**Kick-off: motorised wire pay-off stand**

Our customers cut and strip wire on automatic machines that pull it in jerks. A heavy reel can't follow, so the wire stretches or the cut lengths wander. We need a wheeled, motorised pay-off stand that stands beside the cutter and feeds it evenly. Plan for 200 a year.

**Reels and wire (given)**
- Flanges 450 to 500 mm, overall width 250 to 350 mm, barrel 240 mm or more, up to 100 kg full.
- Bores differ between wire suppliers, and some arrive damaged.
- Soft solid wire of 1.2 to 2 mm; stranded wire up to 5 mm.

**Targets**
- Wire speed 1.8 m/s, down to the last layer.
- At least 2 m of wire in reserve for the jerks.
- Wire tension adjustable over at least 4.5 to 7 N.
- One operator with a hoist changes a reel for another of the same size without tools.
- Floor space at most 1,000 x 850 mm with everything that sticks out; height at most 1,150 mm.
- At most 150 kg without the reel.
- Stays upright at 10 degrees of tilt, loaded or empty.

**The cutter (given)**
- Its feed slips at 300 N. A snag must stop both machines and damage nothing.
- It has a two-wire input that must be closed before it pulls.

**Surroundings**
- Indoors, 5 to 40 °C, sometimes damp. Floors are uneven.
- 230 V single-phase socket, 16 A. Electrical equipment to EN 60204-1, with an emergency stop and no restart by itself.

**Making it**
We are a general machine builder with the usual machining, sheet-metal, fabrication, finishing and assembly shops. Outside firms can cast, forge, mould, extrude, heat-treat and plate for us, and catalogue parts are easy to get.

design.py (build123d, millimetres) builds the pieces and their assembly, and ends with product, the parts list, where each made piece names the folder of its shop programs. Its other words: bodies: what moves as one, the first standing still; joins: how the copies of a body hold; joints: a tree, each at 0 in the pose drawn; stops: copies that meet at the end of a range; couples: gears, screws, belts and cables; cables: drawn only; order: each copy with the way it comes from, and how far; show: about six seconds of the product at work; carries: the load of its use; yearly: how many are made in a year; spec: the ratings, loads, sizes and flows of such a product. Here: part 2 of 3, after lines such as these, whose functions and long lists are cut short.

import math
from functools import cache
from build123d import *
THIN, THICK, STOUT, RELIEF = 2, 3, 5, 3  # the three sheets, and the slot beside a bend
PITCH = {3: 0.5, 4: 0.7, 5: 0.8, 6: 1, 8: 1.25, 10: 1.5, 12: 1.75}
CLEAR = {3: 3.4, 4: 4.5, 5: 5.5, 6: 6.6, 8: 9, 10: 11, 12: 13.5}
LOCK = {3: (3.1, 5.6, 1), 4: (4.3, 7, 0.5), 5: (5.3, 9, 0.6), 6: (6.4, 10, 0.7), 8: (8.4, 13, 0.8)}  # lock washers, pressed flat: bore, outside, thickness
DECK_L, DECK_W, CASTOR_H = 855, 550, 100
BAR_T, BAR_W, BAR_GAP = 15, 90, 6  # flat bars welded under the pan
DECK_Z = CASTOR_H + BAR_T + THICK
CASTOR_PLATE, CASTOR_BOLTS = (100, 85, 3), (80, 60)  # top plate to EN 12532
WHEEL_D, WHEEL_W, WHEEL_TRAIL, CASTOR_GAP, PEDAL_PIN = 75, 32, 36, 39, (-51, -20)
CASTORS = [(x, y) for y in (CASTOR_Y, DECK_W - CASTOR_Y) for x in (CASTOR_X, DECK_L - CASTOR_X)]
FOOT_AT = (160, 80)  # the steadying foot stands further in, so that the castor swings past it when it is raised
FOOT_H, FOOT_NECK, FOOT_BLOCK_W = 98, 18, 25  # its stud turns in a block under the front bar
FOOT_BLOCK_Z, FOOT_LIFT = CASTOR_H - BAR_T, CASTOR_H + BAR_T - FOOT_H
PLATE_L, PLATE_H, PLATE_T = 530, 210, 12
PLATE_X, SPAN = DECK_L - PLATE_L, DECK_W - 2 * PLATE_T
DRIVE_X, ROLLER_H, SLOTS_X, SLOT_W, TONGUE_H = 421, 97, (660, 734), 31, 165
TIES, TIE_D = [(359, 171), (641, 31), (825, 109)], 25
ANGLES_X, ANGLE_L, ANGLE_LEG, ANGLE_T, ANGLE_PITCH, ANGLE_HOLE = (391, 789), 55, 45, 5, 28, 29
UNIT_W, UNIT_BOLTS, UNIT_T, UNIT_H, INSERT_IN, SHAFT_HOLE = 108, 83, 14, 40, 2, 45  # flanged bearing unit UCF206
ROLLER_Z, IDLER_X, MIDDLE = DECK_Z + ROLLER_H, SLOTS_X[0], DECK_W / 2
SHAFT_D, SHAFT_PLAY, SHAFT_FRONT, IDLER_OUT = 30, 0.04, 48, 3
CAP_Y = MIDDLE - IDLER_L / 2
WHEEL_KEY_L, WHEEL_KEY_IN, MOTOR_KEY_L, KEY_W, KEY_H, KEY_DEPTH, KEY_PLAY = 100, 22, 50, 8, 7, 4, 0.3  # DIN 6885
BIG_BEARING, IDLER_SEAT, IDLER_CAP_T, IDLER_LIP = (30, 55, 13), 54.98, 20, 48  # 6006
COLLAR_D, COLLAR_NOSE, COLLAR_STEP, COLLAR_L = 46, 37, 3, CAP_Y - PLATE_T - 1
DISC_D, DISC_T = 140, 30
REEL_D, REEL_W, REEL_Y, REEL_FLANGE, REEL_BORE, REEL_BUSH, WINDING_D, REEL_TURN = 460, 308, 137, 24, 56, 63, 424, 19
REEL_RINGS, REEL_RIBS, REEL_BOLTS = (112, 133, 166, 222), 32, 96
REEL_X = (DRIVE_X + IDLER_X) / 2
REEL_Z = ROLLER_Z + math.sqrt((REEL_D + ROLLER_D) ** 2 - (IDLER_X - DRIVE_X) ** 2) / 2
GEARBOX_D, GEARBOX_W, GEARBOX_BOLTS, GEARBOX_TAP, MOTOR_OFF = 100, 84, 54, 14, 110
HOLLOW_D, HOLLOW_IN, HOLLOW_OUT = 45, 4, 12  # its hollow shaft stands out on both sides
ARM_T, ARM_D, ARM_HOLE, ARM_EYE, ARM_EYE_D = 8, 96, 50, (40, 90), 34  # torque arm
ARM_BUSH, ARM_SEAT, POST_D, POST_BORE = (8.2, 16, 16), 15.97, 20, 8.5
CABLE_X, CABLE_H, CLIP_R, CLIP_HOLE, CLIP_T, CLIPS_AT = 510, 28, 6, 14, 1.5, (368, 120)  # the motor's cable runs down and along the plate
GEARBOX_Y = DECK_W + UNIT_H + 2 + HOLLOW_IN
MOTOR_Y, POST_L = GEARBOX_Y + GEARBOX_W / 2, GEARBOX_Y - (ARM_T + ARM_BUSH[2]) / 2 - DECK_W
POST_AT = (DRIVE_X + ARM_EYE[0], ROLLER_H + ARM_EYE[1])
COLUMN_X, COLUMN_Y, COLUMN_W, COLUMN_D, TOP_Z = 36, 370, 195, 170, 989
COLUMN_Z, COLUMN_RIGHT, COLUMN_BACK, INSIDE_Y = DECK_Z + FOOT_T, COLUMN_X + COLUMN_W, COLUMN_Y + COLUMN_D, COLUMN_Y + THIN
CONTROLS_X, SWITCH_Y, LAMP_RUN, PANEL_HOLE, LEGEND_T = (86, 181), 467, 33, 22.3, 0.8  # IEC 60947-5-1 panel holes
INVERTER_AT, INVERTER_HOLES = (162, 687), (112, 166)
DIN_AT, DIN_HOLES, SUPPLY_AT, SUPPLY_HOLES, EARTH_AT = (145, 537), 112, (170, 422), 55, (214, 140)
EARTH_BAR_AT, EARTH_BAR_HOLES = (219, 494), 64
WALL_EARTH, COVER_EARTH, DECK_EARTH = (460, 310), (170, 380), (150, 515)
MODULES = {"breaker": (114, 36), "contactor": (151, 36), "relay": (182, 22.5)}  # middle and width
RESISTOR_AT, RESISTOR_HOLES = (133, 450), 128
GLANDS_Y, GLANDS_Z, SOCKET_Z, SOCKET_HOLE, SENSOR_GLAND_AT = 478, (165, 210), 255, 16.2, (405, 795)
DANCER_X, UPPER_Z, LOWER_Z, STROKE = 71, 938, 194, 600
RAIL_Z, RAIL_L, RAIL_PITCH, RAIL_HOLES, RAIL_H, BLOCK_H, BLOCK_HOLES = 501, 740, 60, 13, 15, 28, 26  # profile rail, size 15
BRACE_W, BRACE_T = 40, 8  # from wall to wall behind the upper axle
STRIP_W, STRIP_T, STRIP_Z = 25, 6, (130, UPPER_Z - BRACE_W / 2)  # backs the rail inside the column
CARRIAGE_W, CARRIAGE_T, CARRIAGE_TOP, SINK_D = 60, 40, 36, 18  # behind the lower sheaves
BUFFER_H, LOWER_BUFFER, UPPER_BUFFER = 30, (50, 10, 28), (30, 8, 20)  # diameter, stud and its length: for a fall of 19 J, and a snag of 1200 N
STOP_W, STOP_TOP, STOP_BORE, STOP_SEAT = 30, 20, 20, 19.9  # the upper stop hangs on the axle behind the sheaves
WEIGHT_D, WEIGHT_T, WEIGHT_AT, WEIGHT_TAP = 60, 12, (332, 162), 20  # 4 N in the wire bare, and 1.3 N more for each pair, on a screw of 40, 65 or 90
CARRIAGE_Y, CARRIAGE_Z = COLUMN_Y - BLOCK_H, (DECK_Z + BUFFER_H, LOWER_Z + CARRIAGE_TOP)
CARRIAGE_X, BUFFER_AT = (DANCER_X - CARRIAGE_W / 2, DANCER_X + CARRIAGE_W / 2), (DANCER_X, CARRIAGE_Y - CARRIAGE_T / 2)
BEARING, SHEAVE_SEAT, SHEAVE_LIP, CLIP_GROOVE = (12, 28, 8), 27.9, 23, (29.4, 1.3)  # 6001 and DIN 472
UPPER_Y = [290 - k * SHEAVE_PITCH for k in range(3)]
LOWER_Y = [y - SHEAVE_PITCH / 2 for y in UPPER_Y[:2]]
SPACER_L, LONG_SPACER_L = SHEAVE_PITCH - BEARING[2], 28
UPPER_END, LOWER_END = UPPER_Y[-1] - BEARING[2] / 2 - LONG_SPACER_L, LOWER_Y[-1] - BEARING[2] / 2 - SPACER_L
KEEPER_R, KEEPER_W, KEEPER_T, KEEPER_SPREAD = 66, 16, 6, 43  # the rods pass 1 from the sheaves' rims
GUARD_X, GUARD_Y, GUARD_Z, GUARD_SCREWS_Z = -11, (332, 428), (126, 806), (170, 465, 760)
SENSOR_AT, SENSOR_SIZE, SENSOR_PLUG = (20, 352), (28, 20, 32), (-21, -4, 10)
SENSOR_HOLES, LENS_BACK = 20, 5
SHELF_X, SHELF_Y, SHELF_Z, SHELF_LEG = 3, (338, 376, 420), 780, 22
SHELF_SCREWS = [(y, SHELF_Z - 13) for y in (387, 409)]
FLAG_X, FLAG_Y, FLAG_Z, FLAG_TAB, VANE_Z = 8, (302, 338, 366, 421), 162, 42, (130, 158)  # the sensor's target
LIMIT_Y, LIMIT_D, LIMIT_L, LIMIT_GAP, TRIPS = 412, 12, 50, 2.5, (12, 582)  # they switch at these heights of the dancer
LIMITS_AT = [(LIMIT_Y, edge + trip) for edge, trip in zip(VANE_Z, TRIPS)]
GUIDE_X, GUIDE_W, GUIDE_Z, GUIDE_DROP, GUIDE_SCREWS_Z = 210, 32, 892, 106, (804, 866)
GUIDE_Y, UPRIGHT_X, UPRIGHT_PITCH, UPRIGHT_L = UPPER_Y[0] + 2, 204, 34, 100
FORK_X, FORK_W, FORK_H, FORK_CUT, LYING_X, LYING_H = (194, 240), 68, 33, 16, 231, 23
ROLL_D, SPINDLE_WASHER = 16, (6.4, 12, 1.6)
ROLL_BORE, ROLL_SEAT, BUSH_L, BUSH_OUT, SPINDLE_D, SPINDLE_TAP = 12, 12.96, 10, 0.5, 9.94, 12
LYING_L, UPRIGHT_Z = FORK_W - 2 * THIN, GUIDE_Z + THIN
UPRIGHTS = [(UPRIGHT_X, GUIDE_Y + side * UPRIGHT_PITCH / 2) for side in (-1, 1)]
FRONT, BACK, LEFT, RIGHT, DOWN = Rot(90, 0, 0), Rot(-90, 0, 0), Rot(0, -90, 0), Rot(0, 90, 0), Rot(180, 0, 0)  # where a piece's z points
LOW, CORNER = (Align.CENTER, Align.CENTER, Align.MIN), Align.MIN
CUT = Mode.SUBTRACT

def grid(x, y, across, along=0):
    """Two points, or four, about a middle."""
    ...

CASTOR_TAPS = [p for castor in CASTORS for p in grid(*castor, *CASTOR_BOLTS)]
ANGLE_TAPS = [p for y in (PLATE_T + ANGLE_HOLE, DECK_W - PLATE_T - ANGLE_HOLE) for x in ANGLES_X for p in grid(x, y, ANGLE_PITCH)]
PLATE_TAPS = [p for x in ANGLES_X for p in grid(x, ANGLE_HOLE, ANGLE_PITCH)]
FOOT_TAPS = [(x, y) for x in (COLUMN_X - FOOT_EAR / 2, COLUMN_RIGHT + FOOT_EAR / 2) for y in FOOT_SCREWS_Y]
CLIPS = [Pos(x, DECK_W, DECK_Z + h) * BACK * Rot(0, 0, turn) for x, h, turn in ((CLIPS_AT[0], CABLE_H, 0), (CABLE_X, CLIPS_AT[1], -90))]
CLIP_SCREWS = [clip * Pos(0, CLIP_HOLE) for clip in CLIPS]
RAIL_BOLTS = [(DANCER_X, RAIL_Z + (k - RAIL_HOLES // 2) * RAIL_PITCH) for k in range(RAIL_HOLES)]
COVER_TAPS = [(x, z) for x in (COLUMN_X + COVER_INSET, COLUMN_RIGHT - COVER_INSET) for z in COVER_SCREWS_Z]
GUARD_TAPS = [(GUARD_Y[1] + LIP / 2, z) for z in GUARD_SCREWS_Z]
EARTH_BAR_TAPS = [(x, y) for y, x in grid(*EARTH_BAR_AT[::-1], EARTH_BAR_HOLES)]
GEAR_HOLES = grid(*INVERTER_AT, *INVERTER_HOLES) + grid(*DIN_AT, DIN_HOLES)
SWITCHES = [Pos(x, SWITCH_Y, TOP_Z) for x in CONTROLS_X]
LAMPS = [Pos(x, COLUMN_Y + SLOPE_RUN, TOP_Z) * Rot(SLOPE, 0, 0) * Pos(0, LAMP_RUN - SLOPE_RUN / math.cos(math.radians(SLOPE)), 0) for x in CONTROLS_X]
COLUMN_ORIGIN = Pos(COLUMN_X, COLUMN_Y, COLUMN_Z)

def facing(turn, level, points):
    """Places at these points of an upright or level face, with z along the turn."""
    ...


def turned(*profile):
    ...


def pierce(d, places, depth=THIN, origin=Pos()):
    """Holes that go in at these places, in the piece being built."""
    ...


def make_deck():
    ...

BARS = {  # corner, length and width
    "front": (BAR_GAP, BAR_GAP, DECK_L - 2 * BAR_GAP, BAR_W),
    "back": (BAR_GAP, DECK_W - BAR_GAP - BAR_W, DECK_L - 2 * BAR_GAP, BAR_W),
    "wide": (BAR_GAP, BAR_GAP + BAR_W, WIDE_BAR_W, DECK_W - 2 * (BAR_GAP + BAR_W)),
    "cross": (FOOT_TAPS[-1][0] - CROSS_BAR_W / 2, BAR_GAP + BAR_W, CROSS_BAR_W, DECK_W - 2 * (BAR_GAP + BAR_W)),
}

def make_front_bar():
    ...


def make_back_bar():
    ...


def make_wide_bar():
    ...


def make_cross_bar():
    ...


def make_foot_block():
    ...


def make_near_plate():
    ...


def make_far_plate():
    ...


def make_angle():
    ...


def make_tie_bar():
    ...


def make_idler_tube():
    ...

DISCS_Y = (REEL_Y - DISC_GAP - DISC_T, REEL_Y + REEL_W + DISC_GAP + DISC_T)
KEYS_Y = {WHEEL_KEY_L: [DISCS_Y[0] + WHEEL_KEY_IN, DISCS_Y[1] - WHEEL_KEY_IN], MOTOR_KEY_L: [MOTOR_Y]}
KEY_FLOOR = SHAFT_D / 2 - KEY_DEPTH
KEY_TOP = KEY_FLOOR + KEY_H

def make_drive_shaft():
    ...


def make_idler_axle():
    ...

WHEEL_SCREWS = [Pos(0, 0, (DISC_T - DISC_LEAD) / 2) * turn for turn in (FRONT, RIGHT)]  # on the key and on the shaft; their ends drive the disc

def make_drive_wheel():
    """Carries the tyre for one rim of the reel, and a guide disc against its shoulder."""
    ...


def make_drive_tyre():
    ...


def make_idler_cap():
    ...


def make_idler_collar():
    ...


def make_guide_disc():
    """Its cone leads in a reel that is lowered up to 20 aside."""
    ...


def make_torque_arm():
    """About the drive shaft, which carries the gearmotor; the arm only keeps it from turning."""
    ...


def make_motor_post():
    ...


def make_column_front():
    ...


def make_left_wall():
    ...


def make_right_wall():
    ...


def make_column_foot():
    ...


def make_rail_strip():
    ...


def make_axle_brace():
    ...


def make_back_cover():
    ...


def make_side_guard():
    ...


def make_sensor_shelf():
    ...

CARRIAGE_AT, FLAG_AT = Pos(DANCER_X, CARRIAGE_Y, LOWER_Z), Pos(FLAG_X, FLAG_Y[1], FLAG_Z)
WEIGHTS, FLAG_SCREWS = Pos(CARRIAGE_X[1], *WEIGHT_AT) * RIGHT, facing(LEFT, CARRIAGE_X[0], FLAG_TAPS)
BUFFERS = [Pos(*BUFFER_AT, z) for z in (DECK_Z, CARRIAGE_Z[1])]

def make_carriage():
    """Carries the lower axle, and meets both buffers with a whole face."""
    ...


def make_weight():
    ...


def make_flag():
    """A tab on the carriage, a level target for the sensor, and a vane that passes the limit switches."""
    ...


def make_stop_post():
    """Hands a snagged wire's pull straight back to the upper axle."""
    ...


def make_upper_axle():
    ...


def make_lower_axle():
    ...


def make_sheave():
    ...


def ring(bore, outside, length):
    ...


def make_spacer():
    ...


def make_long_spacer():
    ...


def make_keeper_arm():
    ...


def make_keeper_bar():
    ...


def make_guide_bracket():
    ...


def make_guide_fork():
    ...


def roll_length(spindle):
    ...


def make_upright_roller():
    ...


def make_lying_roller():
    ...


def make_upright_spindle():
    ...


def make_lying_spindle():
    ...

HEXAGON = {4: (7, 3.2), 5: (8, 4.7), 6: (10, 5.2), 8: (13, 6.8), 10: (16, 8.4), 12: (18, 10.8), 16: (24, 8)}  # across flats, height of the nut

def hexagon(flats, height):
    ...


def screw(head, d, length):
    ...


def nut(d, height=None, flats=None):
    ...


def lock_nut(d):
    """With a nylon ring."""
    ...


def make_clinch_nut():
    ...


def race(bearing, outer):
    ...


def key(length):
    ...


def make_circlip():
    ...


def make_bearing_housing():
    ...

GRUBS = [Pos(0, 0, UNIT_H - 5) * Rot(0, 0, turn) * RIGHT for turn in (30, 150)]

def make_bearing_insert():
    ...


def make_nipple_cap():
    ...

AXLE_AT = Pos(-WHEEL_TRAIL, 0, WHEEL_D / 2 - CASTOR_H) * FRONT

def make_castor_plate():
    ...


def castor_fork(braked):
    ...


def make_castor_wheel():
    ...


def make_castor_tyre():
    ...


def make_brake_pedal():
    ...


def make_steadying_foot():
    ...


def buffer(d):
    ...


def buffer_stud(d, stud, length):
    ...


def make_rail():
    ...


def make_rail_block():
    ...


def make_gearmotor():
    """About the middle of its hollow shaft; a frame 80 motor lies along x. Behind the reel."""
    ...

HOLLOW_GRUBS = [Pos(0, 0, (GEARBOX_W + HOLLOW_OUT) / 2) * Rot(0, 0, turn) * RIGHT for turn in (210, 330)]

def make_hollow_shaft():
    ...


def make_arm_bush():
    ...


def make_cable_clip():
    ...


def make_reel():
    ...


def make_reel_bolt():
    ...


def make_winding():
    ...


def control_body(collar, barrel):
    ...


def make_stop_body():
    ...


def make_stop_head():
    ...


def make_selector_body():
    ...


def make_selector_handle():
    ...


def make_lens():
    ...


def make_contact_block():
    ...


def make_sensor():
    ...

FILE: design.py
def make_sensor_plug():
    x, y, z = SENSOR_PLUG
    with BuildPart() as plug:
        with Locations((x, y, z)):
            add(turned((0, 0), (6, 0), (6, 14), (4, 14), (4, 17), (0, 17)))
        with Locations(Pos(-SENSOR_SIZE[0] / 2, y, z + 7) * LEFT):
            Cylinder(4, 6, align=LOW)
    return plug.part

@cache
def make_limit_switch():
    """From its sensing face."""
    return turned((0, 0), (LIMIT_D / 2, 0), (LIMIT_D / 2, LIMIT_L - 6), (5, LIMIT_L - 6), (5, LIMIT_L), (0, LIMIT_L))


def make_line_socket():
    with BuildPart() as socket:  # GX16
        add(turned((0, -7.5), (8, -7.5), (8, -2.5), (9.5, -2.5), (9.5, 0), (8, 0), (8, 11.5), (6.6, 11.5), (6.6, 1), (0, 1)))
        with Locations((0, 0, -12)), GridLocations(7.6, 1, 2, 1):
            Cylinder(1, 21.5, align=LOW)
    return socket.part


TERMINALS = {  # the units inside the column and their terminal screws
    "inverter": {name: (12 * k - 48, 112, -60) for k, name in enumerate("L N PE P+ PB U V W E".split())} | {name: (12 * k - 36, 112, -38) for k, name in enumerate("24V GND AI COM FWD TA TB".split())},
    "breaker": {"1": (-9, 52, -32), "3": (9, 52, -32), "2": (-9, 52, 32), "4": (9, 52, 32)},
    "contactor": {"1": (-9, 52, -32), "3": (9, 52, -32), "2": (-9, 52, 32), "4": (9, 52, 32), "A1": (-9, 68, -12), "A2": (9, 68, -12)},
    "relay": dict(zip("A1 A2 S1 S2 13 14 23 24 31 32 47 48".split(), [(x, y, z) for y, z in ((52, -32), (68, -12), (68, 12), (52, 32)) for x in (-7, 0, 7)])),
    "supply": {name: (32, 15, 7.6 * (k - 2)) for k, name in enumerate("L N PE - +".split())},
    "resistor": {"1": (-30, 20, 10), "2": (30, 20, 10), "T1": (-8, 20, 10), "T2": (8, 20, 10)},
    "socket": {"1": (-3.8, 12, 0), "2": (3.8, 12, 0)},
    "bar": {str(k): (0, 9, 9 * (k - 3.5)) for k in range(1, 7)},
    **dict.fromkeys(("inlet", "column", "cover", "deck"), {"lug": (0, 18, 2)}),
    **{unit: {str(k): place for k, place in enumerate([(x, 46, z) for x in poles for z in (-12, 12)], 1)} for unit, poles in (("stop", (-8, 8)), ("selector", (-10, 0, 10)))},
    **dict.fromkeys(("green", "red"), {"1": (-5, 42, 0), "2": (5, 42, 0)}),
}
DEEP = (Align.CENTER, Align.MIN, Align.CENTER)  # y is a unit's depth from the wall


def terminal_screws(unit):
    with Locations(*[Pos(*p) * FRONT for p in TERMINALS[unit].values()]):
        Cylinder(2.5, 4)


def make_inverter():
    with BuildPart() as inverter:
        Box(124, 3, 180, align=DEEP)
        Box(124, 112, 144, align=DEEP)
        with Locations((0, 8, 0)), GridLocations(10, 1, 11, 1):
            Box(7, 35, 144, align=DEEP, mode=CUT)  # heat sink
        with Locations((0, 112, 25)):
            Box(60, 6, 70, align=DEEP)  # keypad
        pierce(CLEAR[4], facing(FRONT, 0, grid(0, 0, *INVERTER_HOLES)), 3)
        terminal_screws("inverter")
    return inverter.part


def make_din_rail():
    with BuildPart() as rail:  # EN 60715, 35 x 7.5
        with BuildSketch(Plane.YZ):
            Rectangle(7.5, 27, align=(Align.MIN, Align.CENTER))
            with Locations((7, 0)):
                Rectangle(1, 35)
            with Locations((5, 0)):
                Rectangle(8, 25, mode=CUT)
        extrude(amount=DIN_HOLES / 2 + 5, both=True)
        pierce(CLEAR[4], facing(FRONT, 0, grid(0, 0, DIN_HOLES)))
    return rail.part


def module(unit):
    width = MODULES[unit][1]
    with BuildPart() as body:
        with Locations((0, 3, 0)):
            Box(width, 49, 82, align=DEEP)
            Box(width, 65, 45, align=DEEP)
            Box(width, 4.5, 33.6, align=DEEP, mode=CUT)
        with Locations((0, 7, 0)):
            Box(width, 1, 35, mode=CUT)  # it clips over the rail's edges
        if unit == "breaker":
            with Locations((0, 68, 4)):
                Box(30, 9, 7, align=DEEP)
        terminal_screws(unit)
    return body.part


def make_power_supply():
    with BuildPart() as supply:
        Box(78, 15, 51, align=DEEP)
        with Locations((-7, 0, 0)):
            Box(64, 28, 51, align=DEEP)
        pierce(3, facing(FRONT, 0, grid(0, 0, SUPPLY_HOLES)), 3)
        terminal_screws("supply")
    return supply.part


def make_resistor():
    with BuildPart() as resistor:
        Box(RESISTOR_HOLES + 12, 40, 2, align=LOW)
        Box(RESISTOR_HOLES - 20, 40, 20, align=LOW)
        pierce(CLEAR[4], facing(Rot(), 0, grid(0, 0, RESISTOR_HOLES)))
        terminal_screws("resistor")
    return resistor.part


def make_earth_bar():
    with BuildPart() as earth:
        Box(8, EARTH_BAR_HOLES + 10, 9, align=(Align.CENTER, Align.CENTER, Align.MAX))
        with GridLocations(1, EARTH_BAR_HOLES, 1, 2):
            Hole(1.5)
    return earth.part


@cache
def make_earth_lug():
    with BuildPart() as lug:
        add(ring(5.3, 9.5, 0.8))
        with Locations((0, -10, 0)):
            Box(4, 12, 0.8, align=LOW)
        with Locations((0, -13, 0)):
            Box(4, 10, 4, align=LOW)
    return lug.part


@cache
def gland(d, cord):
    flats, cap, top = {12: (15, 8.4, 22), 16: (19, 10.6, 25)}[d]
    with BuildPart() as part:
        add(turned((0, -8), (d / 2, -8), (d / 2, 5.5), (cap, 5.5), (cap, top - 6), (cap - 3, top), (0, top)))
        add(hexagon(flats, 3.5))
        Hole(cord / 2)
    return part.part


def make_plug():
    with BuildPart() as plug:  # CEE 7/7
        add(turned((0, 0), (18.4, 0), (18.4, 17.5), (19.7, 17.5), (19.7, 22), (11, 38), (6, 55), (0, 55)))
        with Locations((0, 0, -19)), GridLocations(19, 1, 2, 1):
            Cylinder(2.4, 19, align=LOW)
    return plug.part


# ---- Places

def ends(x, near, far):
    """Two places on a roller's axis, with z toward the middle."""
    return [Pos(x, near, ROLLER_Z) * BACK, Pos(x, far, ROLLER_Z) * BACK * Rot(0, 180, 0)]


def above_deck(points):
    return [(x, DECK_Z + z) for x, z in points]


def outside(points, off=0):
    return facing(FRONT, -off, above_deck(points)) + facing(BACK, DECK_W + off, above_deck(points))


UP = Rot()
WHEELS = facing(UP, CASTOR_H, CASTORS)
UNITS = [place * Rot(0, 180, 180) for place in ends(DRIVE_X, 0, DECK_W)]
DRIVE_WHEELS, IDLER_CAPS = ends(DRIVE_X, *DISCS_Y), ends(IDLER_X, CAP_Y, DECK_W - CAP_Y)
WHEEL_GRUBS = [(wheel * place, tip) for wheel in DRIVE_WHEELS for place, tip in zip(WHEEL_SCREWS, (KEY_TOP, (SHAFT_D - SHAFT_PLAY) / 2))]
KEYS = {length: facing(UP, ROLLER_Z + KEY_FLOOR, [(DRIVE_X, y) for y in places]) for length, places in KEYS_Y.items()}
REEL_AT = Pos(REEL_X, REEL_Y + REEL_W, REEL_Z) * FRONT * Rot(0, 0, REEL_TURN)
MOTOR_AT, POST = Pos(DRIVE_X, MOTOR_Y, ROLLER_Z), outside([POST_AT])[1]
MOTOR_GRUBS = [MOTOR_AT * BACK * grub for grub in HOLLOW_GRUBS]
CARRIAGE_SCREWS = facing(FRONT, CARRIAGE_Y - CARRIAGE_T, grid(DANCER_X, LOWER_Z, BLOCK_HOLES, BLOCK_HOLES))
SHEAVES = [Pos(DANCER_X, y, z) * BACK for z, stack in ((UPPER_Z, UPPER_Y), (LOWER_Z, LOWER_Y)) for y in stack]
ARMS = [Pos(DANCER_X, UPPER_END - k * KEEPER_T, UPPER_Z) * FRONT * Rot(0, 0, 90 + side * KEEPER_SPREAD) for k, side in enumerate((-1, 1))]
KEEPER_BAR = Pos(DANCER_X, LOWER_END, LOWER_Z) * FRONT
RODS = [arm * Pos(KEEPER_R, 0, 0) * DOWN for arm in ARMS] + [KEEPER_BAR * Pos(x, 0, 0) * DOWN for x in (-KEEPER_R, KEEPER_R)]

SPINDLES = facing(UP, UPRIGHT_Z, UPRIGHTS) + [Pos(LYING_X, GUIDE_Y - LYING_L / 2, GUIDE_Z + LYING_H) * BACK]
SPINDLE_L = [UPRIGHT_L, UPRIGHT_L, LYING_L]

STOP_POST_AT, LIMITS = Pos(*BUFFER_AT, UPPER_Z), facing(RIGHT, FLAG_X + THIN + LIMIT_GAP, LIMITS_AT)
STOP_AT, SENSOR_PLACE = SWITCHES[0] * Pos(0, 0, LEGEND_T), Pos(*SENSOR_AT, SHELF_Z + THIN)
SOCKET_AT = Pos(COLUMN_RIGHT - THIN, GLANDS_Y, SOCKET_Z) * RIGHT
GLANDS = facing(RIGHT, COLUMN_RIGHT, [(GLANDS_Y, z) for z in GLANDS_Z])
GUIDE_SCREWS = facing(FRONT, COLUMN_Y, [(GUIDE_X, z) for z in GUIDE_SCREWS_Z])
SENSOR_GLAND = Pos(COLUMN_X + THIN, *SENSOR_GLAND_AT) * RIGHT
STUDS = facing(BACK, COLUMN_Y, [EARTH_AT]) + [Pos(COLUMN_RIGHT, *WALL_EARTH) * LEFT * Rot(0, 0, 90)] + facing(FRONT, COLUMN_BACK + THIN, [COVER_EARTH])
LUGS = [place * Pos(0, 0, THIN) for place in STUDS] + [Pos(*DECK_EARTH, COLUMN_Z) * Rot(0, 0, -90)]
EARTH_BAR = Pos(*EARTH_BAR_AT, TOP_Z - THIN)
PLUG_AT = Pos(250, 860, 19.7) * FRONT
GEAR = {name: Pos(x, INSIDE_Y, z) for name, (x, z) in {"inverter": INVERTER_AT, "supply": SUPPLY_AT, **{name: (x, DIN_AT[1]) for name, (x, _) in MODULES.items()}}.items()} | {"resistor": Pos(*RESISTOR_AT, COLUMN_Z)}
SHORT_GRIP = {  # screws that clamp less than their diameter, and so take a lock washer: thread, seats, and what lies on the seat
    "Castor": (8, facing(DOWN, CASTOR_H, CASTOR_TAPS), CASTOR_PLATE[2]),
    "Plate": (8, [place * DOWN for place in outside(PLATE_TAPS, -PLATE_T)], ANGLE_T),
    "Top": (6, [place * Pos(0, 0, UPRIGHT_L) for place in SPINDLES[:2]], SPINDLE_WASHER[2]),
    "Cheek": (6, [SPINDLES[2] * DOWN, SPINDLES[2] * Pos(0, 0, LYING_L)], THIN),
    "Clip": (5, CLIP_SCREWS, CLIP_T),
    "Flag": (5, FLAG_SCREWS, THIN),
    "Cover": (4, facing(BACK, COLUMN_BACK, COVER_TAPS), THIN),
    "Guard": (4, facing(LEFT, COLUMN_X, GUARD_TAPS), THIN),
    "Shelf": (4, facing(LEFT, COLUMN_X, SHELF_SCREWS), THIN),
    "Resistor": (4, facing(UP, COLUMN_Z, grid(*RESISTOR_AT, RESISTOR_HOLES)), 2),
    "Supply": (3, facing(FRONT, INSIDE_Y, grid(*SUPPLY_AT, SUPPLY_HOLES)), THIN),
    "Earth bar": (3, facing(UP, TOP_Z - THIN, EARTH_BAR_TAPS), THIN),
}


def at(places, z, part):
    """Copies of a part, so far along each place's own z."""
    return [place * Pos(0, 0, z) * part for place in places]


def locked(name, head, length):
    """Screws on their lock washers."""
    d, seats, grip = SHORT_GRIP[name]
    return at(seats, grip + LOCK[d][2], screw(head, d, length))


def lock_washers(size):
    return [washer for d, seats, grip in SHORT_GRIP.values() if d == size for washer in at(seats, grip, ring(*LOCK[d]))]


if __name__ == "__main__":
    assembly = Compound(children=[
        Pos(0, 0, DECK_Z) * make_deck(),  # Deck-1
        Pos(*BARS["front"][:2], CASTOR_H) * make_front_bar(),  # Front bar-1
        Pos(*BARS["back"][:2], CASTOR_H) * make_back_bar(),  # Back bar-1
        Pos(*BARS["wide"][:2], CASTOR_H) * make_wide_bar(),  # Wide bar-1
        Pos(*BARS["cross"][:2], CASTOR_H) * make_cross_bar(),  # Cross bar-1
        Pos(*FOOT_AT, FOOT_BLOCK_Z) * make_foot_block(),  # Foot block-1
        *at(WHEELS, 0, make_castor_plate()),  # Castor plate
        *at(WHEELS[:2], 0, castor_fork(False)),  # Castor fork
        *at(WHEELS[2:], 0, castor_fork(True)),  # Brake fork
        *at(WHEELS[2:], 0, make_brake_pedal()),  # Brake pedal
        *at(WHEELS, 0, make_castor_wheel()),  # Castor wheel
        *at(WHEELS, 0, make_castor_tyre()),  # Castor tyre
        *locked("Castor", "cap", 16),  # Castor screw
        Pos(*FOOT_AT) * make_steadying_foot(),  # Steadying foot-1
        Pos(*FOOT_AT, FOOT_BLOCK_Z) * DOWN * nut(10),  # Foot nut-1

        Pos(PLATE_X, PLATE_T, DECK_Z) * FRONT * make_near_plate(),  # Near plate-1
        Pos(PLATE_X, DECK_W, DECK_Z) * FRONT * make_far_plate(),  # Far plate-1
        *[Pos(x, y, DECK_Z) * Rot(0, 0, turn) * make_angle() for y, turn in ((PLATE_T, 0), (DECK_W - PLATE_T, 180)) for x in ANGLES_X],  # Angle
        *at(facing(UP, DECK_Z, ANGLE_TAPS), ANGLE_T, screw("cap", 8, 20)),  # Angle screw
        *locked("Plate", "cap", 16),  # Plate screw
        *at(facing(BACK, PLATE_T, above_deck(TIES)), 0, make_tie_bar()),  # Tie bar
        *at(outside(TIES), 0, ring(13, 37, 3)),  # Tie washer
        *at(outside(TIES), 3, screw("hex", 12, 35)),  # Tie bolt
        *at(UNITS, 0, make_bearing_housing()),  # Bearing housing
        *at(UNITS, 0, make_bearing_insert()),  # Bearing insert
        *at([unit * grub for unit in UNITS for grub in GRUBS], (SHAFT_D - SHAFT_PLAY) / 2 + 6, screw("set", 6, 6)),  # Insert set screw
        *at(UNITS, 0, make_nipple_cap()),  # Nipple cap
        *at(outside(grid(DRIVE_X, ROLLER_H, UNIT_BOLTS, UNIT_BOLTS)), UNIT_T, screw("cap", 10, 30)),  # Bearing screw

        Pos(DRIVE_X, 0, ROLLER_Z) * BACK * make_drive_shaft(),  # Drive shaft-1
        *at(DRIVE_WHEELS, 0, make_drive_wheel()),  # Drive wheel
        *at(DRIVE_WHEELS, DISC_T, make_drive_tyre()),  # Drive tyre
        *at(KEYS[WHEEL_KEY_L], 0, key(WHEEL_KEY_L)),  # Wheel key
        *at(DRIVE_WHEELS, 0, make_guide_disc()),  # Guide disc
        *[place * Pos(0, 0, tip + 45) * screw("set", 8, 45) for place, tip in WHEEL_GRUBS],  # Wheel set screw
        Pos(IDLER_X, MIDDLE, ROLLER_Z) * BACK * make_idler_tube(),  # Idler tube-1
        Pos(IDLER_X, 0, ROLLER_Z) * BACK * make_idler_axle(),  # Idler axle-1
        *at(IDLER_CAPS, 0, make_idler_cap()),  # Idler cap
        *at(IDLER_CAPS, 0, race(BIG_BEARING, True)),  # Idler outer ring
        *at(IDLER_CAPS, 0, race(BIG_BEARING, False)),  # Idler inner ring
        *at(IDLER_CAPS, 0, make_idler_collar()),  # Idler collar
        *at([place * Pos(0, 0, -COLLAR_L / 2) * FRONT for place in IDLER_CAPS], (SHAFT_D - SHAFT_PLAY) / 2 + 8, screw("set", 8, 8)),  # Collar set screw

        KEYS[MOTOR_KEY_L][0] * key(MOTOR_KEY_L),  # Motor key-1
        MOTOR_AT * make_gearmotor(),  # Gearmotor-1
        MOTOR_AT * BACK * make_hollow_shaft(),  # Hollow shaft-1
        *at(MOTOR_GRUBS, (SHAFT_D - SHAFT_PLAY) / 2 + 6, screw("set", 6, 6)),  # Motor set screw
        Pos(DRIVE_X, GEARBOX_Y, ROLLER_Z) * FRONT * make_torque_arm(),  # Torque arm-1
        *at(facing(FRONT, GEARBOX_Y, grid(DRIVE_X, ROLLER_Z, GEARBOX_BOLTS, GEARBOX_BOLTS)), ARM_T, screw("cap", 6, 20)),  # Arm screw
        POST * make_motor_post(),  # Motor post-1
        POST * Pos(0, 0, POST_L) * make_arm_bush(),  # Arm bush-1
        POST * Pos(0, 0, POST_L + ARM_BUSH[2]) * screw("cap", 8, 60),  # Post screw-1
        *at(CLIPS, 0, make_cable_clip()),  # Cable clip
        *locked("Clip", "cap", 12),  # Clip screw

        COLUMN_ORIGIN * make_column_foot(),  # Column foot-1
        COLUMN_ORIGIN * make_column_front(),  # Column front-1
        COLUMN_ORIGIN * make_left_wall(),  # Left wall-1
        COLUMN_ORIGIN * make_right_wall(),  # Right wall-1
        COLUMN_ORIGIN * make_back_cover(),  # Back cover-1
        Pos(DANCER_X, INSIDE_Y, STRIP_Z[0]) * make_rail_strip(),  # Rail strip-1
        Pos(COLUMN_X + THIN, INSIDE_Y, UPPER_Z) * make_axle_brace(),  # Axle brace-1
        *at(facing(FRONT, COLUMN_BACK, COVER_TAPS) + facing(RIGHT, COLUMN_X, GUARD_TAPS + SHELF_SCREWS), THIN, make_clinch_nut()),  # Clinch nut
        *at(facing(UP, COLUMN_Z, FOOT_TAPS), 0, screw("cap", 8, 20)),  # Column screw
        *locked("Cover", "pan", 8),  # Cover screw
        Pos(GUARD_X, GUARD_Y[0], GUARD_Z[0]) * make_side_guard(),  # Side guard-1
        *locked("Guard", "pan", 8),  # Guard screw
        Pos(COLUMN_X, SHELF_Y[1], SHELF_Z) * make_sensor_shelf(),  # Sensor shelf-1
        *locked("Shelf", "pan", 8),  # Shelf screw
        SENSOR_PLACE * make_sensor(),  # Sensor-1
        SENSOR_PLACE * Pos(3, 0, SENSOR_SIZE[2]) * turned((0, 0), (6, 0), (6, 4), (4, 6), (0, 6)),  # Sensor knob-1
        SENSOR_PLACE * make_sensor_plug(),  # Sensor plug-1
        *at(facing(DOWN, SHELF_Z, grid(*SENSOR_AT, SENSOR_HOLES)), 0, screw("cap", 3, 8)),  # Sensor screw
        *at(LIMITS, 0, make_limit_switch()),  # Limit switch
        *at(facing(LEFT, COLUMN_X, LIMITS_AT) + facing(RIGHT, COLUMN_X + THIN, LIMITS_AT), 0, nut(LIMIT_D, 6)),  # Limit nut
        BUFFERS[0] * buffer(LOWER_BUFFER[0]),  # Lower buffer-1
        BUFFERS[0] * buffer_stud(*LOWER_BUFFER),  # Lower buffer stud-1
        BUFFERS[1] * buffer(UPPER_BUFFER[0]),  # Upper buffer-1
        BUFFERS[1] * buffer_stud(*UPPER_BUFFER),  # Upper buffer stud-1
        STOP_POST_AT * make_stop_post(),  # Stop post-1
        STOP_POST_AT * Pos(0, 0, STOP_SEAT / 2 + 10) * screw("set", 8, 10),  # Stop set screw-1

        Pos(DANCER_X, COLUMN_Y, RAIL_Z) * FRONT * make_rail(),  # Rail-1
        Pos(DANCER_X, COLUMN_Y, LOWER_Z) * FRONT * make_rail_block(),  # Rail block-1
        *at(facing(FRONT, COLUMN_Y, RAIL_BOLTS), RAIL_H - 5.3, screw("cap", 4, 25)),  # Rail screw
        *at(facing(BACK, INSIDE_Y, RAIL_BOLTS), STRIP_T, lock_nut(4)),  # Rail nut
        CARRIAGE_AT * make_carriage(),  # Carriage-1
        *at(CARRIAGE_SCREWS, 0, ring(4.3, 9, 0.8)),  # Carriage washer
        *at(CARRIAGE_SCREWS, 0.8, screw("cap", 4, 45)),  # Carriage screw
        FLAG_AT * make_flag(),  # Flag-1
        *locked("Flag", "cap", 12),  # Flag screw
        *[WEIGHTS * Pos(0, 0, k * WEIGHT_T) * make_weight() for k in range(2)],  # Weight
        WEIGHTS * Pos(0, 0, 2 * WEIGHT_T) * screw("cap", 8, 40),  # Weight screw-1
        Pos(DANCER_X, COLUMN_Y, UPPER_Z) * FRONT * make_upper_axle(),  # Upper axle-1
        Pos(DANCER_X, INSIDE_Y + BRACE_T, UPPER_Z) * BACK * screw("cap", 8, 20),  # Upper axle screw-1
        Pos(DANCER_X, CARRIAGE_Y - CARRIAGE_T, LOWER_Z) * FRONT * make_lower_axle(),  # Lower axle-1
        Pos(DANCER_X, CARRIAGE_Y - 0.04, LOWER_Z) * BACK * screw("sunk", 8, 50),  # Lower axle screw-1
        *at(SHEAVES, 0, make_sheave()),  # Sheave
        *at(SHEAVES, -BEARING[2] / 2, race(BEARING, True)),  # Sheave outer ring
        *at(SHEAVES, -BEARING[2] / 2, race(BEARING, False)),  # Sheave inner ring
        *at(SHEAVES, BEARING[2] / 2, make_circlip()),  # Circlip
        *at(SHEAVES[:2] + SHEAVES[3:], -BEARING[2] / 2 - SPACER_L, make_spacer()),  # Spacer
        Pos(DANCER_X, UPPER_END, UPPER_Z) * BACK * make_long_spacer(),  # Long spacer-1
        *at(ARMS, 0, make_keeper_arm()),  # Keeper arm
        KEEPER_BAR * make_keeper_bar(),  # Keeper bar-1

        *at([ARMS[1], KEEPER_BAR], KEEPER_T, screw("cap", 6, 20)),  # Keeper screw

        *at(RODS[:2], 90 - KEEPER_T, screw("cap", 6, 90)),  # Upper keeper rod
        *at(RODS[2:], 65 - KEEPER_T, screw("cap", 6, 65)),  # Lower keeper rod
        *at(RODS, 0, nut(6, 3)),  # Keeper nut

        Pos(GUIDE_X, COLUMN_Y, GUIDE_Z) * make_guide_bracket(),  # Guide bracket-1
        *at(GUIDE_SCREWS, STOUT, screw("cap", 6, 16)),  # Guide screw
        *at([place * DOWN for place in GUIDE_SCREWS], THIN, lock_nut(6)),  # Guide nut
        Pos(FORK_X[0], GUIDE_Y, GUIDE_Z) * make_guide_fork(),  # Guide fork-1
        *at(SPINDLES[:2], 0, make_upright_spindle()),  # Upright spindle
        SPINDLES[2] * make_lying_spindle(),  # Lying spindle-1
        *at(SPINDLES[:2], BUSH_OUT, make_upright_roller()),  # Upright roller
        SPINDLES[2] * Pos(0, 0, BUSH_OUT) * make_lying_roller(),  # Lying roller-1
        *[place * Pos(0, 0, z) * ring(10, 13, BUSH_L) for place, length in zip(SPINDLES, SPINDLE_L) for z in (0, roll_length(length) + 2 * BUSH_OUT - BUSH_L)],  # Bush
        *at(SPINDLES[:2], UPRIGHT_L, ring(*SPINDLE_WASHER)),  # Spindle washer
        *locked("Top", "cap", 10),  # Top screw
        *at([place * DOWN for place in SPINDLES[:2]], THIN + STOUT, screw("cap", 6, 16)),  # Bottom screw
        *locked("Cheek", "cap", 10),  # Cheek screw

        SWITCHES[0] * ring(PANEL_HOLE, 45, LEGEND_T),  # Legend ring-1
        STOP_AT * make_stop_body(),  # Stop body-1
        STOP_AT * make_stop_head(),  # Stop head-1
        STOP_AT * make_contact_block(),  # Stop contacts-1
        SWITCHES[1] * make_selector_body(),  # Selector body-1
        SWITCHES[1] * make_selector_handle(),  # Selector handle-1
        SWITCHES[1] * make_contact_block(),  # Selector contacts-1
        LAMPS[0] * control_body(7, 42),  # Green lamp-1
        LAMPS[0] * make_lens(),  # Green lens-1
        LAMPS[1] * control_body(7, 42),  # Red lamp-1
        LAMPS[1] * make_lens(),  # Red lens-1
        *at(SWITCHES + LAMPS, -THIN - 5, ring(22, 29, 5)),  # Ring nut
        GEAR["inverter"] * make_inverter(),  # Inverter-1
        Pos(DIN_AT[0], INSIDE_Y, DIN_AT[1]) * make_din_rail(),  # DIN rail-1
        GEAR["breaker"] * module("breaker"),  # Breaker-1
        GEAR["contactor"] * module("contactor"),  # Contactor-1
        GEAR["relay"] * module("relay"),  # Stop relay-1
        *at(facing(FRONT, COLUMN_Y, GEAR_HOLES), 0, screw("pan", 4, 12)),  # Panel screw
        *[place * Pos(0, 0, 3 if k < 4 else 1) * lock_nut(4) for k, place in enumerate(facing(BACK, INSIDE_Y, GEAR_HOLES))],  # Panel nut
        GEAR["supply"] * make_power_supply(),  # Power supply-1
        *locked("Supply", "pan", 5),  # Supply screw
        GEAR["resistor"] * make_resistor(),  # Brake resistor-1
        *locked("Resistor", "cap", 6),  # Resistor screw
        EARTH_BAR * make_earth_bar(),  # Earth bar-1
        *locked("Earth bar", "pan", 8),  # Earth bar screw
        *at(STUDS, 0, turned((0, 0), (2.5, 0), (2.5, 12), (0, 12))),  # Earth stud
        *at(LUGS, 0, make_earth_lug()),  # Earth lug
        *at(LUGS[:3], 0.8, lock_nut(5)),  # Earth nut
        LUGS[3] * Pos(0, 0, 0.8) * ring(5.3, 10, 0.5),  # Earth washer-1
        LUGS[3] * Pos(0, 0, 1.3) * screw("cap", 5, 16),  # Earth screw-1
        *at(GLANDS, 0, gland(16, 8)),  # Gland
        *at(GLANDS, -THIN - 8, nut(16)),  # Gland nut
        SENSOR_GLAND * gland(12, 5),  # Sensor gland-1
        SENSOR_GLAND * Pos(0, 0, -THIN - 6) * nut(12, 6),  # Sensor gland nut-1
        SOCKET_AT * make_line_socket(),  # Line socket-1
        SOCKET_AT * Pos(0, 0, THIN) * nut(16, 2, 18),  # Socket nut-1
        PLUG_AT * make_plug(),  # Mains plug-1

        *lock_washers(3),  # M3 lock washer
        *lock_washers(4),  # M4 lock washer
        *lock_washers(5),  # M5 lock washer
        *lock_washers(6),  # M6 lock washer
        *lock_washers(8),  # M8 lock washer

        REEL_AT * make_reel(),  # Reel-1
        REEL_AT * ring(REEL_BORE, REEL_BUSH, REEL_W),  # Reel bush-1
        *[REEL_AT * place * make_reel_bolt() for place in PolarLocations(REEL_BOLTS, 6)],  # Reel bolt
        REEL_AT * make_winding(),  # Winding-1
    ])

# ---- The product

X, Y, Z = Vector(1, 0, 0), Vector(0, 1, 0), Vector(0, 0, 1)
PAINT, BLACK, BRIGHT, ZINC = "#dde0d6 paint", "blackened steel", "bright steel", "zinc steel"
S235, DC01, C45, FREE, POM, STAINLESS, ALUMINIUM = "mild steel S235", "steel DC01", "steel C45", "free-cutting steel 11SMnPb30", "acetal (POM)", "stainless steel 304", "aluminium 6061-T6"
MADE = [
    (DC01, PAINT, "Deck, Column front, Left wall, Right wall, Back cover, Side guard, Sensor shelf, Guide fork"),
    (S235, PAINT, "Front bar, Back bar, Wide bar, Cross bar, Foot block, Near plate, Far plate, Angle, Column foot, Rail strip, Axle brace, Guide bracket"),
    (S235, BLACK, "Drive wheel, Idler tube, Idler cap, Flag, Weight, Stop post"),
    (ALUMINIUM, "black anodised", "Carriage"),
    (S235, ZINC, "Keeper arm, Keeper bar, Torque arm"),
    (FREE, ZINC, "Idler collar, Motor post, Upper axle, Lower axle, Spacer, Long spacer"),
    (FREE, "chrome", "Tie bar"),
    (C45, BRIGHT, "Drive shaft, Idler axle, Upright spindle, Lying spindle"),
    (STAINLESS, BRIGHT, "Upright roller, Lying roller"),
    ("rubber NBR", "black rubber", "Drive tyre"),
    (POM, "black plastic", "Sheave"),
    (POM, "#e4e4dc plastic", "Guide disc"),
]
STANDARD = {
    BLACK: {  # class 12.9
        "ISO4762 M3x8": "Sensor screw", "ISO4762 M4x6": "Resistor screw", "ISO4762 M4x25": "Rail screw", "ISO4762 M4x45": "Carriage screw",
        "ISO4762 M5x12": "Clip screw, Flag screw", "ISO4762 M6x10": "Top screw, Cheek screw",
        "ISO4762 M6x16": "Guide screw, Bottom screw", "ISO4762 M6x20": "Keeper screw, Arm screw", "ISO4762 M6x65": "Lower keeper rod", "ISO4762 M6x90": "Upper keeper rod",
        "ISO4762 M8x16": "Castor screw, Plate screw", "ISO4762 M8x20": "Angle screw, Column screw, Upper axle screw",
        "ISO4762 M8x40": "Weight screw", "ISO4762 M8x60": "Post screw", "ISO4762 M10x30": "Bearing screw", "ISO10642 M8x50": "Lower axle screw",
        "ISO4026 M6x6": "Insert set screw, Motor set screw",  # these come with their bearings and gearmotor
        "ISO4026 M8x8": "Collar set screw", "ISO4026 M8x10": "Stop set screw", "ISO4026 M8x45": "Wheel set screw",
    },
    ZINC: {
        "ISO7045 M3x5": "Supply screw", "ISO7045 M3x8": "Earth bar screw", "ISO7045 M4x8": "Cover screw, Guard screw, Shelf screw", "ISO7045 M4x12": "Panel screw",
        "ISO4017 M12x35": "Tie bolt", "ISO7089 M4": "Carriage washer", "ISO7089 M6": "Spindle washer",
        "STUD M5x12": "Earth stud", "CLINCH M4": "Clinch nut", "ISO4762 M5x16": "Earth screw", "DIN137 M5": "Earth washer",
        "ISO4032 M10": "Foot nut", "ISO10511 M4": "Panel nut, Rail nut", "ISO7040 M5": "Earth nut", "ISO7040 M6": "Guide nut",
        "ISO4035 M6": "Keeper nut", "ISO4035 M12x1": "Limit nut", "ISO4035 M12x1.5": "Sensor gland nut", "ISO4035 M16x1.5": "Gland nut",
    },
    BRIGHT: {"BEARING 6001": "Sheave outer ring, Sheave inner ring"},
    "black plastic": {"GLAND M12": "Sensor gland", "GLAND M16": "Gland"},
}


def thread(male, d, start, end, points=((0, 0),), pitch=None):
    return [{"male": male, "d": d, "pitch": pitch or PITCH[d], "from": [x, y, start], "to": [x, y, end]} for x, y in points]


def cross_thread(d, points, start, end):
    """Female threads along y."""
    return [{"male": False, "d": d, "pitch": PITCH[d], "from": [x, start, z], "to": [x, end, z]} for x, z in points]


def grub_threads(grubs, hub):
    return [{"male": False, "d": 6, "pitch": 1, **{end: list((grub * Pos(0, 0, d / 2)).position) for end, d in (("from", SHAFT_D), ("to", hub))}} for grub in grubs]


BARREL = thread(True, 22, 0, -12, pitch=1.5)
UNITS_BOUGHT = {  # piece: material, finish, grams, threads
    "swivel castor, 75 x 32 PU on ball bearings, plate 100 x 85, 130 kg; braked at the back": {
        "Castor plate": ("steel", ZINC, 290), "Castor fork": ("steel", ZINC, 250), "Brake fork": ("steel", ZINC, 275), "Brake pedal": ("PA6", "black plastic", 25),
        "Castor wheel": ("PA6", "light grey plastic", 80), "Castor tyre": ("polyurethane", "#8e1c24 plastic", 80)},
    "levelling foot, pressed steel base 54, M10 x 80, 300 kg": {"Steadying foot": ("steel", "chrome", 150, thread(True, 10, FOOT_NECK, FOOT_H))},
    "large or penny washer ISO7093 M12, 37 x 3, blackened": {"Tie washer": ("steel", BLACK, 22)},
    "spring lock washer M3, DIN 7980, square section, 3.1 x 5.6 x 1": {"M3 lock washer": ("spring steel", ZINC, 0.1)},
    **{"ribbed conical lock washer M{}, form S, {} x {} x {}".format(d, *LOCK[d]): {f"M{d} lock washer": ("spring steel", BLACK, grams)} for d, grams in ((4, 0.1), (5, 0.2), (6, 0.3), (8, 0.5))},
    "square flange bearing UCF206 with a capped grease nipple": {
        "Bearing housing": ("cast iron", "#2f3c3a paint", 960), "Bearing insert": ("bearing steel 100Cr6", BRIGHT, 140, grub_threads(GRUBS, 40)), "Nipple cap": ("LDPE", "orange plastic", 1)},
    "ball bearing 6006-2RS, 30 x 55 x 13": {"Idler outer ring": ("bearing steel 100Cr6", BRIGHT, 80), "Idler inner ring": ("bearing steel 100Cr6", BRIGHT, 36)},
    "round-ended key 8 x 7 x 50 to DIN 6885": {"Motor key": (C45, BRIGHT, 21)},
    "round-ended key 8 x 7 x 100 to DIN 6885": {"Wheel key": (C45, BRIGHT, 43)},
    "three-phase bevel gearmotor 230 V 750 W, 2 : 1, 700 rpm, 9.7 Nm, hollow shaft 30, with cable gland": {
        "Gearmotor": ("aluminium", "grey paint", 12800, cross_thread(6, grid(0, 0, GEARBOX_BOLTS, GEARBOX_BOLTS), -GEARBOX_W / 2, GEARBOX_TAP - GEARBOX_W / 2)),
        "Hollow shaft": ("steel", BRIGHT, 670, grub_threads(HOLLOW_GRUBS, HOLLOW_D))},
    "silent bush 8 x 16 x 16, bonded between two steel sleeves": {"Arm bush": ("steel", ZINC, 11)},
    "rubber-lined cable clip for 8 mm cable and an M5 screw": {"Cable clip": ("steel", ZINC, 5)},
    "laser distance sensor 24 V 2 W, 4 to 20 mA over a taught span, 30 to 1000 mm, with an angled plug": {
        "Sensor": ("PBT", "#3f9fe0 plastic", 50, thread(False, 3, 0, 9, grid(0, 0, SENSOR_HOLES))), "Sensor knob": ("PBT", "black plastic", 1), "Sensor plug": ("TPU", "black plastic", 5)},
    "inductive proximity sensor M12 x 50, 24 V 0.3 W, 4 mm, PNP, opening": {"Limit switch": ("brass", "nickel", 25, thread(True, LIMIT_D, 0, LIMIT_L - 6, pitch=1))},
    "rubber stop buffer 50 x 30, 70 Shore, on an M10 stud": {
        "Lower buffer": ("rubber NR", "black rubber", 65), "Lower buffer stud": ("steel", ZINC, 48, thread(True, LOWER_BUFFER[1], 0, -LOWER_BUFFER[2]))},
    "rubber stop buffer 30 x 30, 70 Shore, on an M8 stud": {
        "Upper buffer": ("rubber NR", "black rubber", 22), "Upper buffer stud": ("steel", BLACK, 18, thread(True, UPPER_BUFFER[1], 0, -UPPER_BUFFER[2]))},
    "profile rail and carriage 15, standard, 740 long, 11.4 kN": {
        "Rail": ("bearing steel 100Cr6", "steel", 1070), "Rail block": ("bearing steel 100Cr6", "steel", 180, thread(False, 4, BLOCK_H, BLOCK_H - 5, grid(0, 0, BLOCK_HOLES, BLOCK_HOLES)))},
    "bore circlip DIN 472 28 x 1.2, groove 29.4 x 1.3": {"Circlip": ("spring steel", BLACK, 1.8)},
    "oil-soaked bush 10 x 13 x 10, DIN 1850": {"Bush": ("sintered bronze SINT-A50", "bronze", 3.6)},
    "legend ring for a 22 mm emergency stop, 45 across": {"Legend ring": ("PVC", "yellow plastic", 1.3)},
    "latching mushroom stop switch for a 22 mm hole, two opening contacts, 24 V 3 A": {
        "Stop body": ("PA6", "yellow plastic", 12, BARREL), "Stop head": ("PA6", "#e0301e plastic", 14), "Stop contacts": ("PA6", "black plastic", 25)},
    "two-position selector switch for a 22 mm hole, two closing contacts and one opening, 24 V 3 A": {
        "Selector body": ("PA6", "black plastic", 12, BARREL), "Selector handle": ("PA6", "black plastic", 6), "Selector contacts": ("PA6", "black plastic", 25)},
    "green LED lamp 24 V 0.5 W for a 22 mm hole": {"Green lamp": ("PC", "black plastic", 16, BARREL), "Green lens": ("PC", "#14a060 plastic", 3)},
    "red LED lamp 24 V 0.5 W for a 22 mm hole": {"Red lamp": ("PC", "black plastic", 16, BARREL), "Red lens": ("PC", "#d02028 plastic", 3)},
    "ring nut M22x1.5 for panel controls, 29 x 5": {"Ring nut": ("PA6", "black plastic", 2, thread(False, 22, 0, 5, pitch=1.5))},
    "frequency inverter 230 V 750 W, one phase in, three out, with motor protection, brake chopper and fan": {"Inverter": ("PC-ABS V0 on aluminium", "dark grey plastic", 1200)},
    "top-hat rail EN 60715, 35 x 7.5, 122 long": {"DIN rail": ("steel", ZINC, 42)},
    "circuit breaker 230 V 10 A, curve C, two poles": {"Breaker": ("PA6 V0", "light grey plastic", 220)},
    "modular contactor 230 V 25 A, 2 NO, coil 24 V 2 W": {"Contactor": ("PA6 V0", "light grey plastic", 230)},
    "emergency stop relay 24 V 2 W, 2 NO and 1 NC at once, 1 NO that opens 3 s later": {"Stop relay": ("PA6 V0", "yellow plastic", 170)},
    "round panel socket GX16, two pins, 125 V 7 A": {
        "Line socket": ("zinc", "nickel", 12, thread(True, 16, 0, 11.5, pitch=1)), "Socket nut": ("brass", "nickel", 1.4, thread(False, 16, 0, 2, pitch=1))},
    "power supply 230 V to 24 V 25 W in a metal case, fused and short-circuit proof": {
        "Power supply": ("aluminium", "aluminium", 200, cross_thread(3, grid(0, 0, SUPPLY_HOLES), 0, 2))},  # its screws may go in 2 mm, no more
    "brake resistor 200 ohm 80 W in an aluminium case, with a thermal cut-out": {"Brake resistor": ("aluminium", "aluminium", 200)},
    "brass earth bar, 6 ways": {"Earth bar": ("brass", "brass", 38, thread(False, 3, 0, -9, [p[::-1] for p in grid(0, 0, EARTH_BAR_HOLES)]))},
    "earth ring lug M5 for 1.5 to 2.5 mm2": {"Earth lug": ("copper", "tin", 1)},
    "moulded mains plug 230 V 16 A with earth, on a three-core cord": {"Mains plug": ("PVC", "black plastic", 60)},
    "reel 460 x 308 with 53 kg of soft 2 mm aluminium wire": {
        "Reel": ("ABS", "#f0cc3c plastic", 6800), "Reel bush": ("steel", BLACK, 1580), "Reel bolt": ("steel", BLACK, 250), "Winding": ("aluminium", "#8c8c92 steel", 53000)},
}
pieces = {name: {"folder": name.lower().replace(" ", "_"), "material": material, "finish": finish} for material, finish, names in MADE for name in names.split(", ")}
pieces |= {name: {"bought": size, "finish": finish} for finish, sizes in STANDARD.items() for size, names in sizes.items() for name in names.split(", ")}
pieces |= {name: {"bought": unit, **dict(zip(("material", "finish", "grams", "threads"), data))} for unit, parts in UNITS_BOUGHT.items() for name, data in parts.items()}
pieces["Winding"]["prop"] = True
pieces["Circlip"]["flexible"] = True
pieces["Keeper arm"]["threads"] = thread(False, 6, 0, KEEPER_T, [(KEEPER_R, 0)])
pieces["Keeper bar"]["threads"] = thread(False, 6, 0, KEEPER_T, grid(0, 0, 2 * KEEPER_R))
pieces["Foot block"]["threads"] = thread(False, 10, 0, BAR_T)


def copies(text):
    """'Deck, Angle 2, Tie bolt 1-6' as the names of copies."""
    found = []
    for item in text.split(", "):
        name, _, numbers = item.rpartition(" ") if item[-1].isdigit() else (item, "", "1")
        first, _, last = numbers.partition("-")
        found += [f"{name}-{k}" for k in range(int(first), int(last or first) + 1)]
    return found


def xyz(vector):
    return [round(v, 3) for v in Vector(vector)]


def joined(how, first, others):
    return [[a, b, how] for a in copies(first) for b in copies(others)]


bodies, joints = {"frame": ["Deck-1"]}, []


def joint(name, moving, place, axis, on="frame", kind="hinge", **more):
    bodies[name] = copies(moving)
    joints.append({"name": name, "type": kind, "on": on, "moves": name, "at": xyz(place.position), "axis": xyz(axis), **more})


# Four things are set with a key or by hand, and stand fast here: each drive wheel slides along its key, for reels 240 to 360 wide;
# the idler is lifted into the outer slots for big reels; the dancer takes up to three pairs of weights; the keepers turn on their axles
joint("drive roller", "Drive shaft, Drive wheel 1-2, Drive tyre 1-2, Wheel key 1-2, Wheel set screw 1-4, Guide disc 1-2, Bearing insert 1-2, Insert set screw 1-4, Motor key, Hollow shaft, Motor set screw 1-2", DRIVE_WHEELS[0], Y)
joint("idler", "Idler tube, Idler cap 1-2, Idler outer ring 1-2", IDLER_CAPS[0], Y)
joint("reel", "Reel, Reel bush, Reel bolt 1-6, Winding", REEL_AT, Y, lifts_off=True)
joint("dancer", "Rail block, Carriage, Carriage washer 1-4, Carriage screw 1-4, Flag, Flag screw 1-2, M5 lock washer 3-4, Upper buffer, Upper buffer stud, Weight 1-2, Weight screw, "
      "Lower axle, Lower axle screw, Sheave inner ring 4-5, Spacer 3-4, Keeper bar, Keeper screw 2, Lower keeper rod 1-2, Keeper nut 3-4",
      CARRIAGE_AT, Z, kind="slide", range=[0, STROKE], holds_by="load")
for k, place in enumerate(SHEAVES, 1):
    joint(f"sheave {k}", f"Sheave {k}, Sheave outer ring {k}, Circlip {k}", place, -Y, on="frame" if k <= len(UPPER_Y) else "dancer")
GUIDE_ROLLERS, FORKS = ("Upright roller 1", "Upright roller 2", "Lying roller"), ("Castor fork 1", "Castor fork 2", "Brake fork 1", "Brake fork 2")
for k, (roller, place, axis) in enumerate(zip(GUIDE_ROLLERS, SPINDLES, (Z, Z, -Y)), 1):
    joint(f"guide roller {k}", f"{roller}, Bush {2 * k - 1}-{2 * k}", place, axis)
for k, (fork, place) in enumerate(zip(FORKS, WHEELS), 1):
    joint(f"swivel {k}", fork, place, Z)
    joint(f"wheel {k}", f"Castor wheel {k}, Castor tyre {k}", place * AXLE_AT, Y, on=f"swivel {k}")
for k, place in enumerate(WHEELS[2:], 1):
    joint(f"brake {k}", f"Brake pedal {k}", place * Pos(PEDAL_PIN[0], 0, PEDAL_PIN[1]), -Y, on=f"swivel {k + 2}", range=[0, 15], holds_by=copies(f"Brake pedal {k}, Brake fork {k}"))
FOOT_TURNS, NUT_TURNS = (round(360 * run / PITCH[10]) for run in (FOOT_LIFT, FOOT_BLOCK_Z - HEXAGON[10][1] - FOOT_NECK))
joint("foot", "Steadying foot", Pos(*FOOT_AT), Z, kind="screw", pitch=PITCH[10], range=[0, FOOT_TURNS], after={"foot nut": -FOOT_TURNS}, holds_by=copies("Foot nut, Foot block"))
joint("foot nut", "Foot nut", Pos(*FOOT_AT), Z, on="foot", kind="screw", pitch=PITCH[10], range=[-NUT_TURNS, 0])
joint("stop", "Stop head", STOP_AT, -Z, kind="slide", range=[0, 5], holds_by=copies("Stop head, Stop body"))  # a twist lets it go
joint("selector", "Selector handle", SWITCHES[1], Z, range=[-90, 0], holds_by=copies("Selector handle, Selector body"))

joins = [
    # MIG fillets, stitched along the sheet
    *joined("weld", "Deck", "Front bar, Back bar, Wide bar, Cross bar"),
    *joined("weld", "Front bar", "Foot block"),
    *joined("weld", "Column front", "Left wall, Right wall, Rail strip"),
    *joined("weld", "Axle brace", "Column front, Left wall, Right wall"),
    *joined("weld", "Column foot", "Column front, Left wall, Right wall"),
    *joined("glue", "Idler tube", "Idler cap 1-2"),  # epoxy; the collars keep the caps' flanges on the tube
    *[pair for k in (1, 2) for pair in joined("overmould", f"Drive tyre {k}", f"Drive wheel {k}")],  # vulcanised on the blasted and primed seat
    *joined("rests", "Idler axle", "Near plate, Far plate"),
    *joined("press", "Column front", "Earth stud 1"),
    *joined("press", "Back cover", "Earth stud 3"),
    *joined("press", "Left wall", "Clinch nut 1-4, Clinch nut 9-13"),
    *joined("press", "Torque arm", "Arm bush"),
    *joined("press", "Right wall", "Clinch nut 5-8, Earth stud 2"),
    *joined("snap", "DIN rail", "Breaker, Contactor, Stop relay"),
    *joined("press", "Reel", "Reel bush"),
    *joined("linked", "Reel", "Winding"),
    *[pair for k in (1, 2) for pair in joined("press", f"Idler cap {k}", f"Idler outer ring {k}")],
    *[pair for k in range(1, 6) for pair in joined("press", f"Sheave {k}", f"Sheave outer ring {k}") + joined("snap", f"Sheave {k}", f"Circlip {k}")],
    *[pair for k, roller in enumerate(GUIDE_ROLLERS, 1) for pair in joined("press", roller, f"Bush {2 * k - 1}-{2 * k}")],
]


def put(what, way=None, travel=60, **more):
    step = {"put": [what] if what[0] == "@" else copies(what), **more}
    return step if way is None else step | {"from": xyz(way), "travel": travel}


def group(name, *steps):
    return {"group": name, "steps": list(steps)}


def along(place):
    return place.z_axis.direction
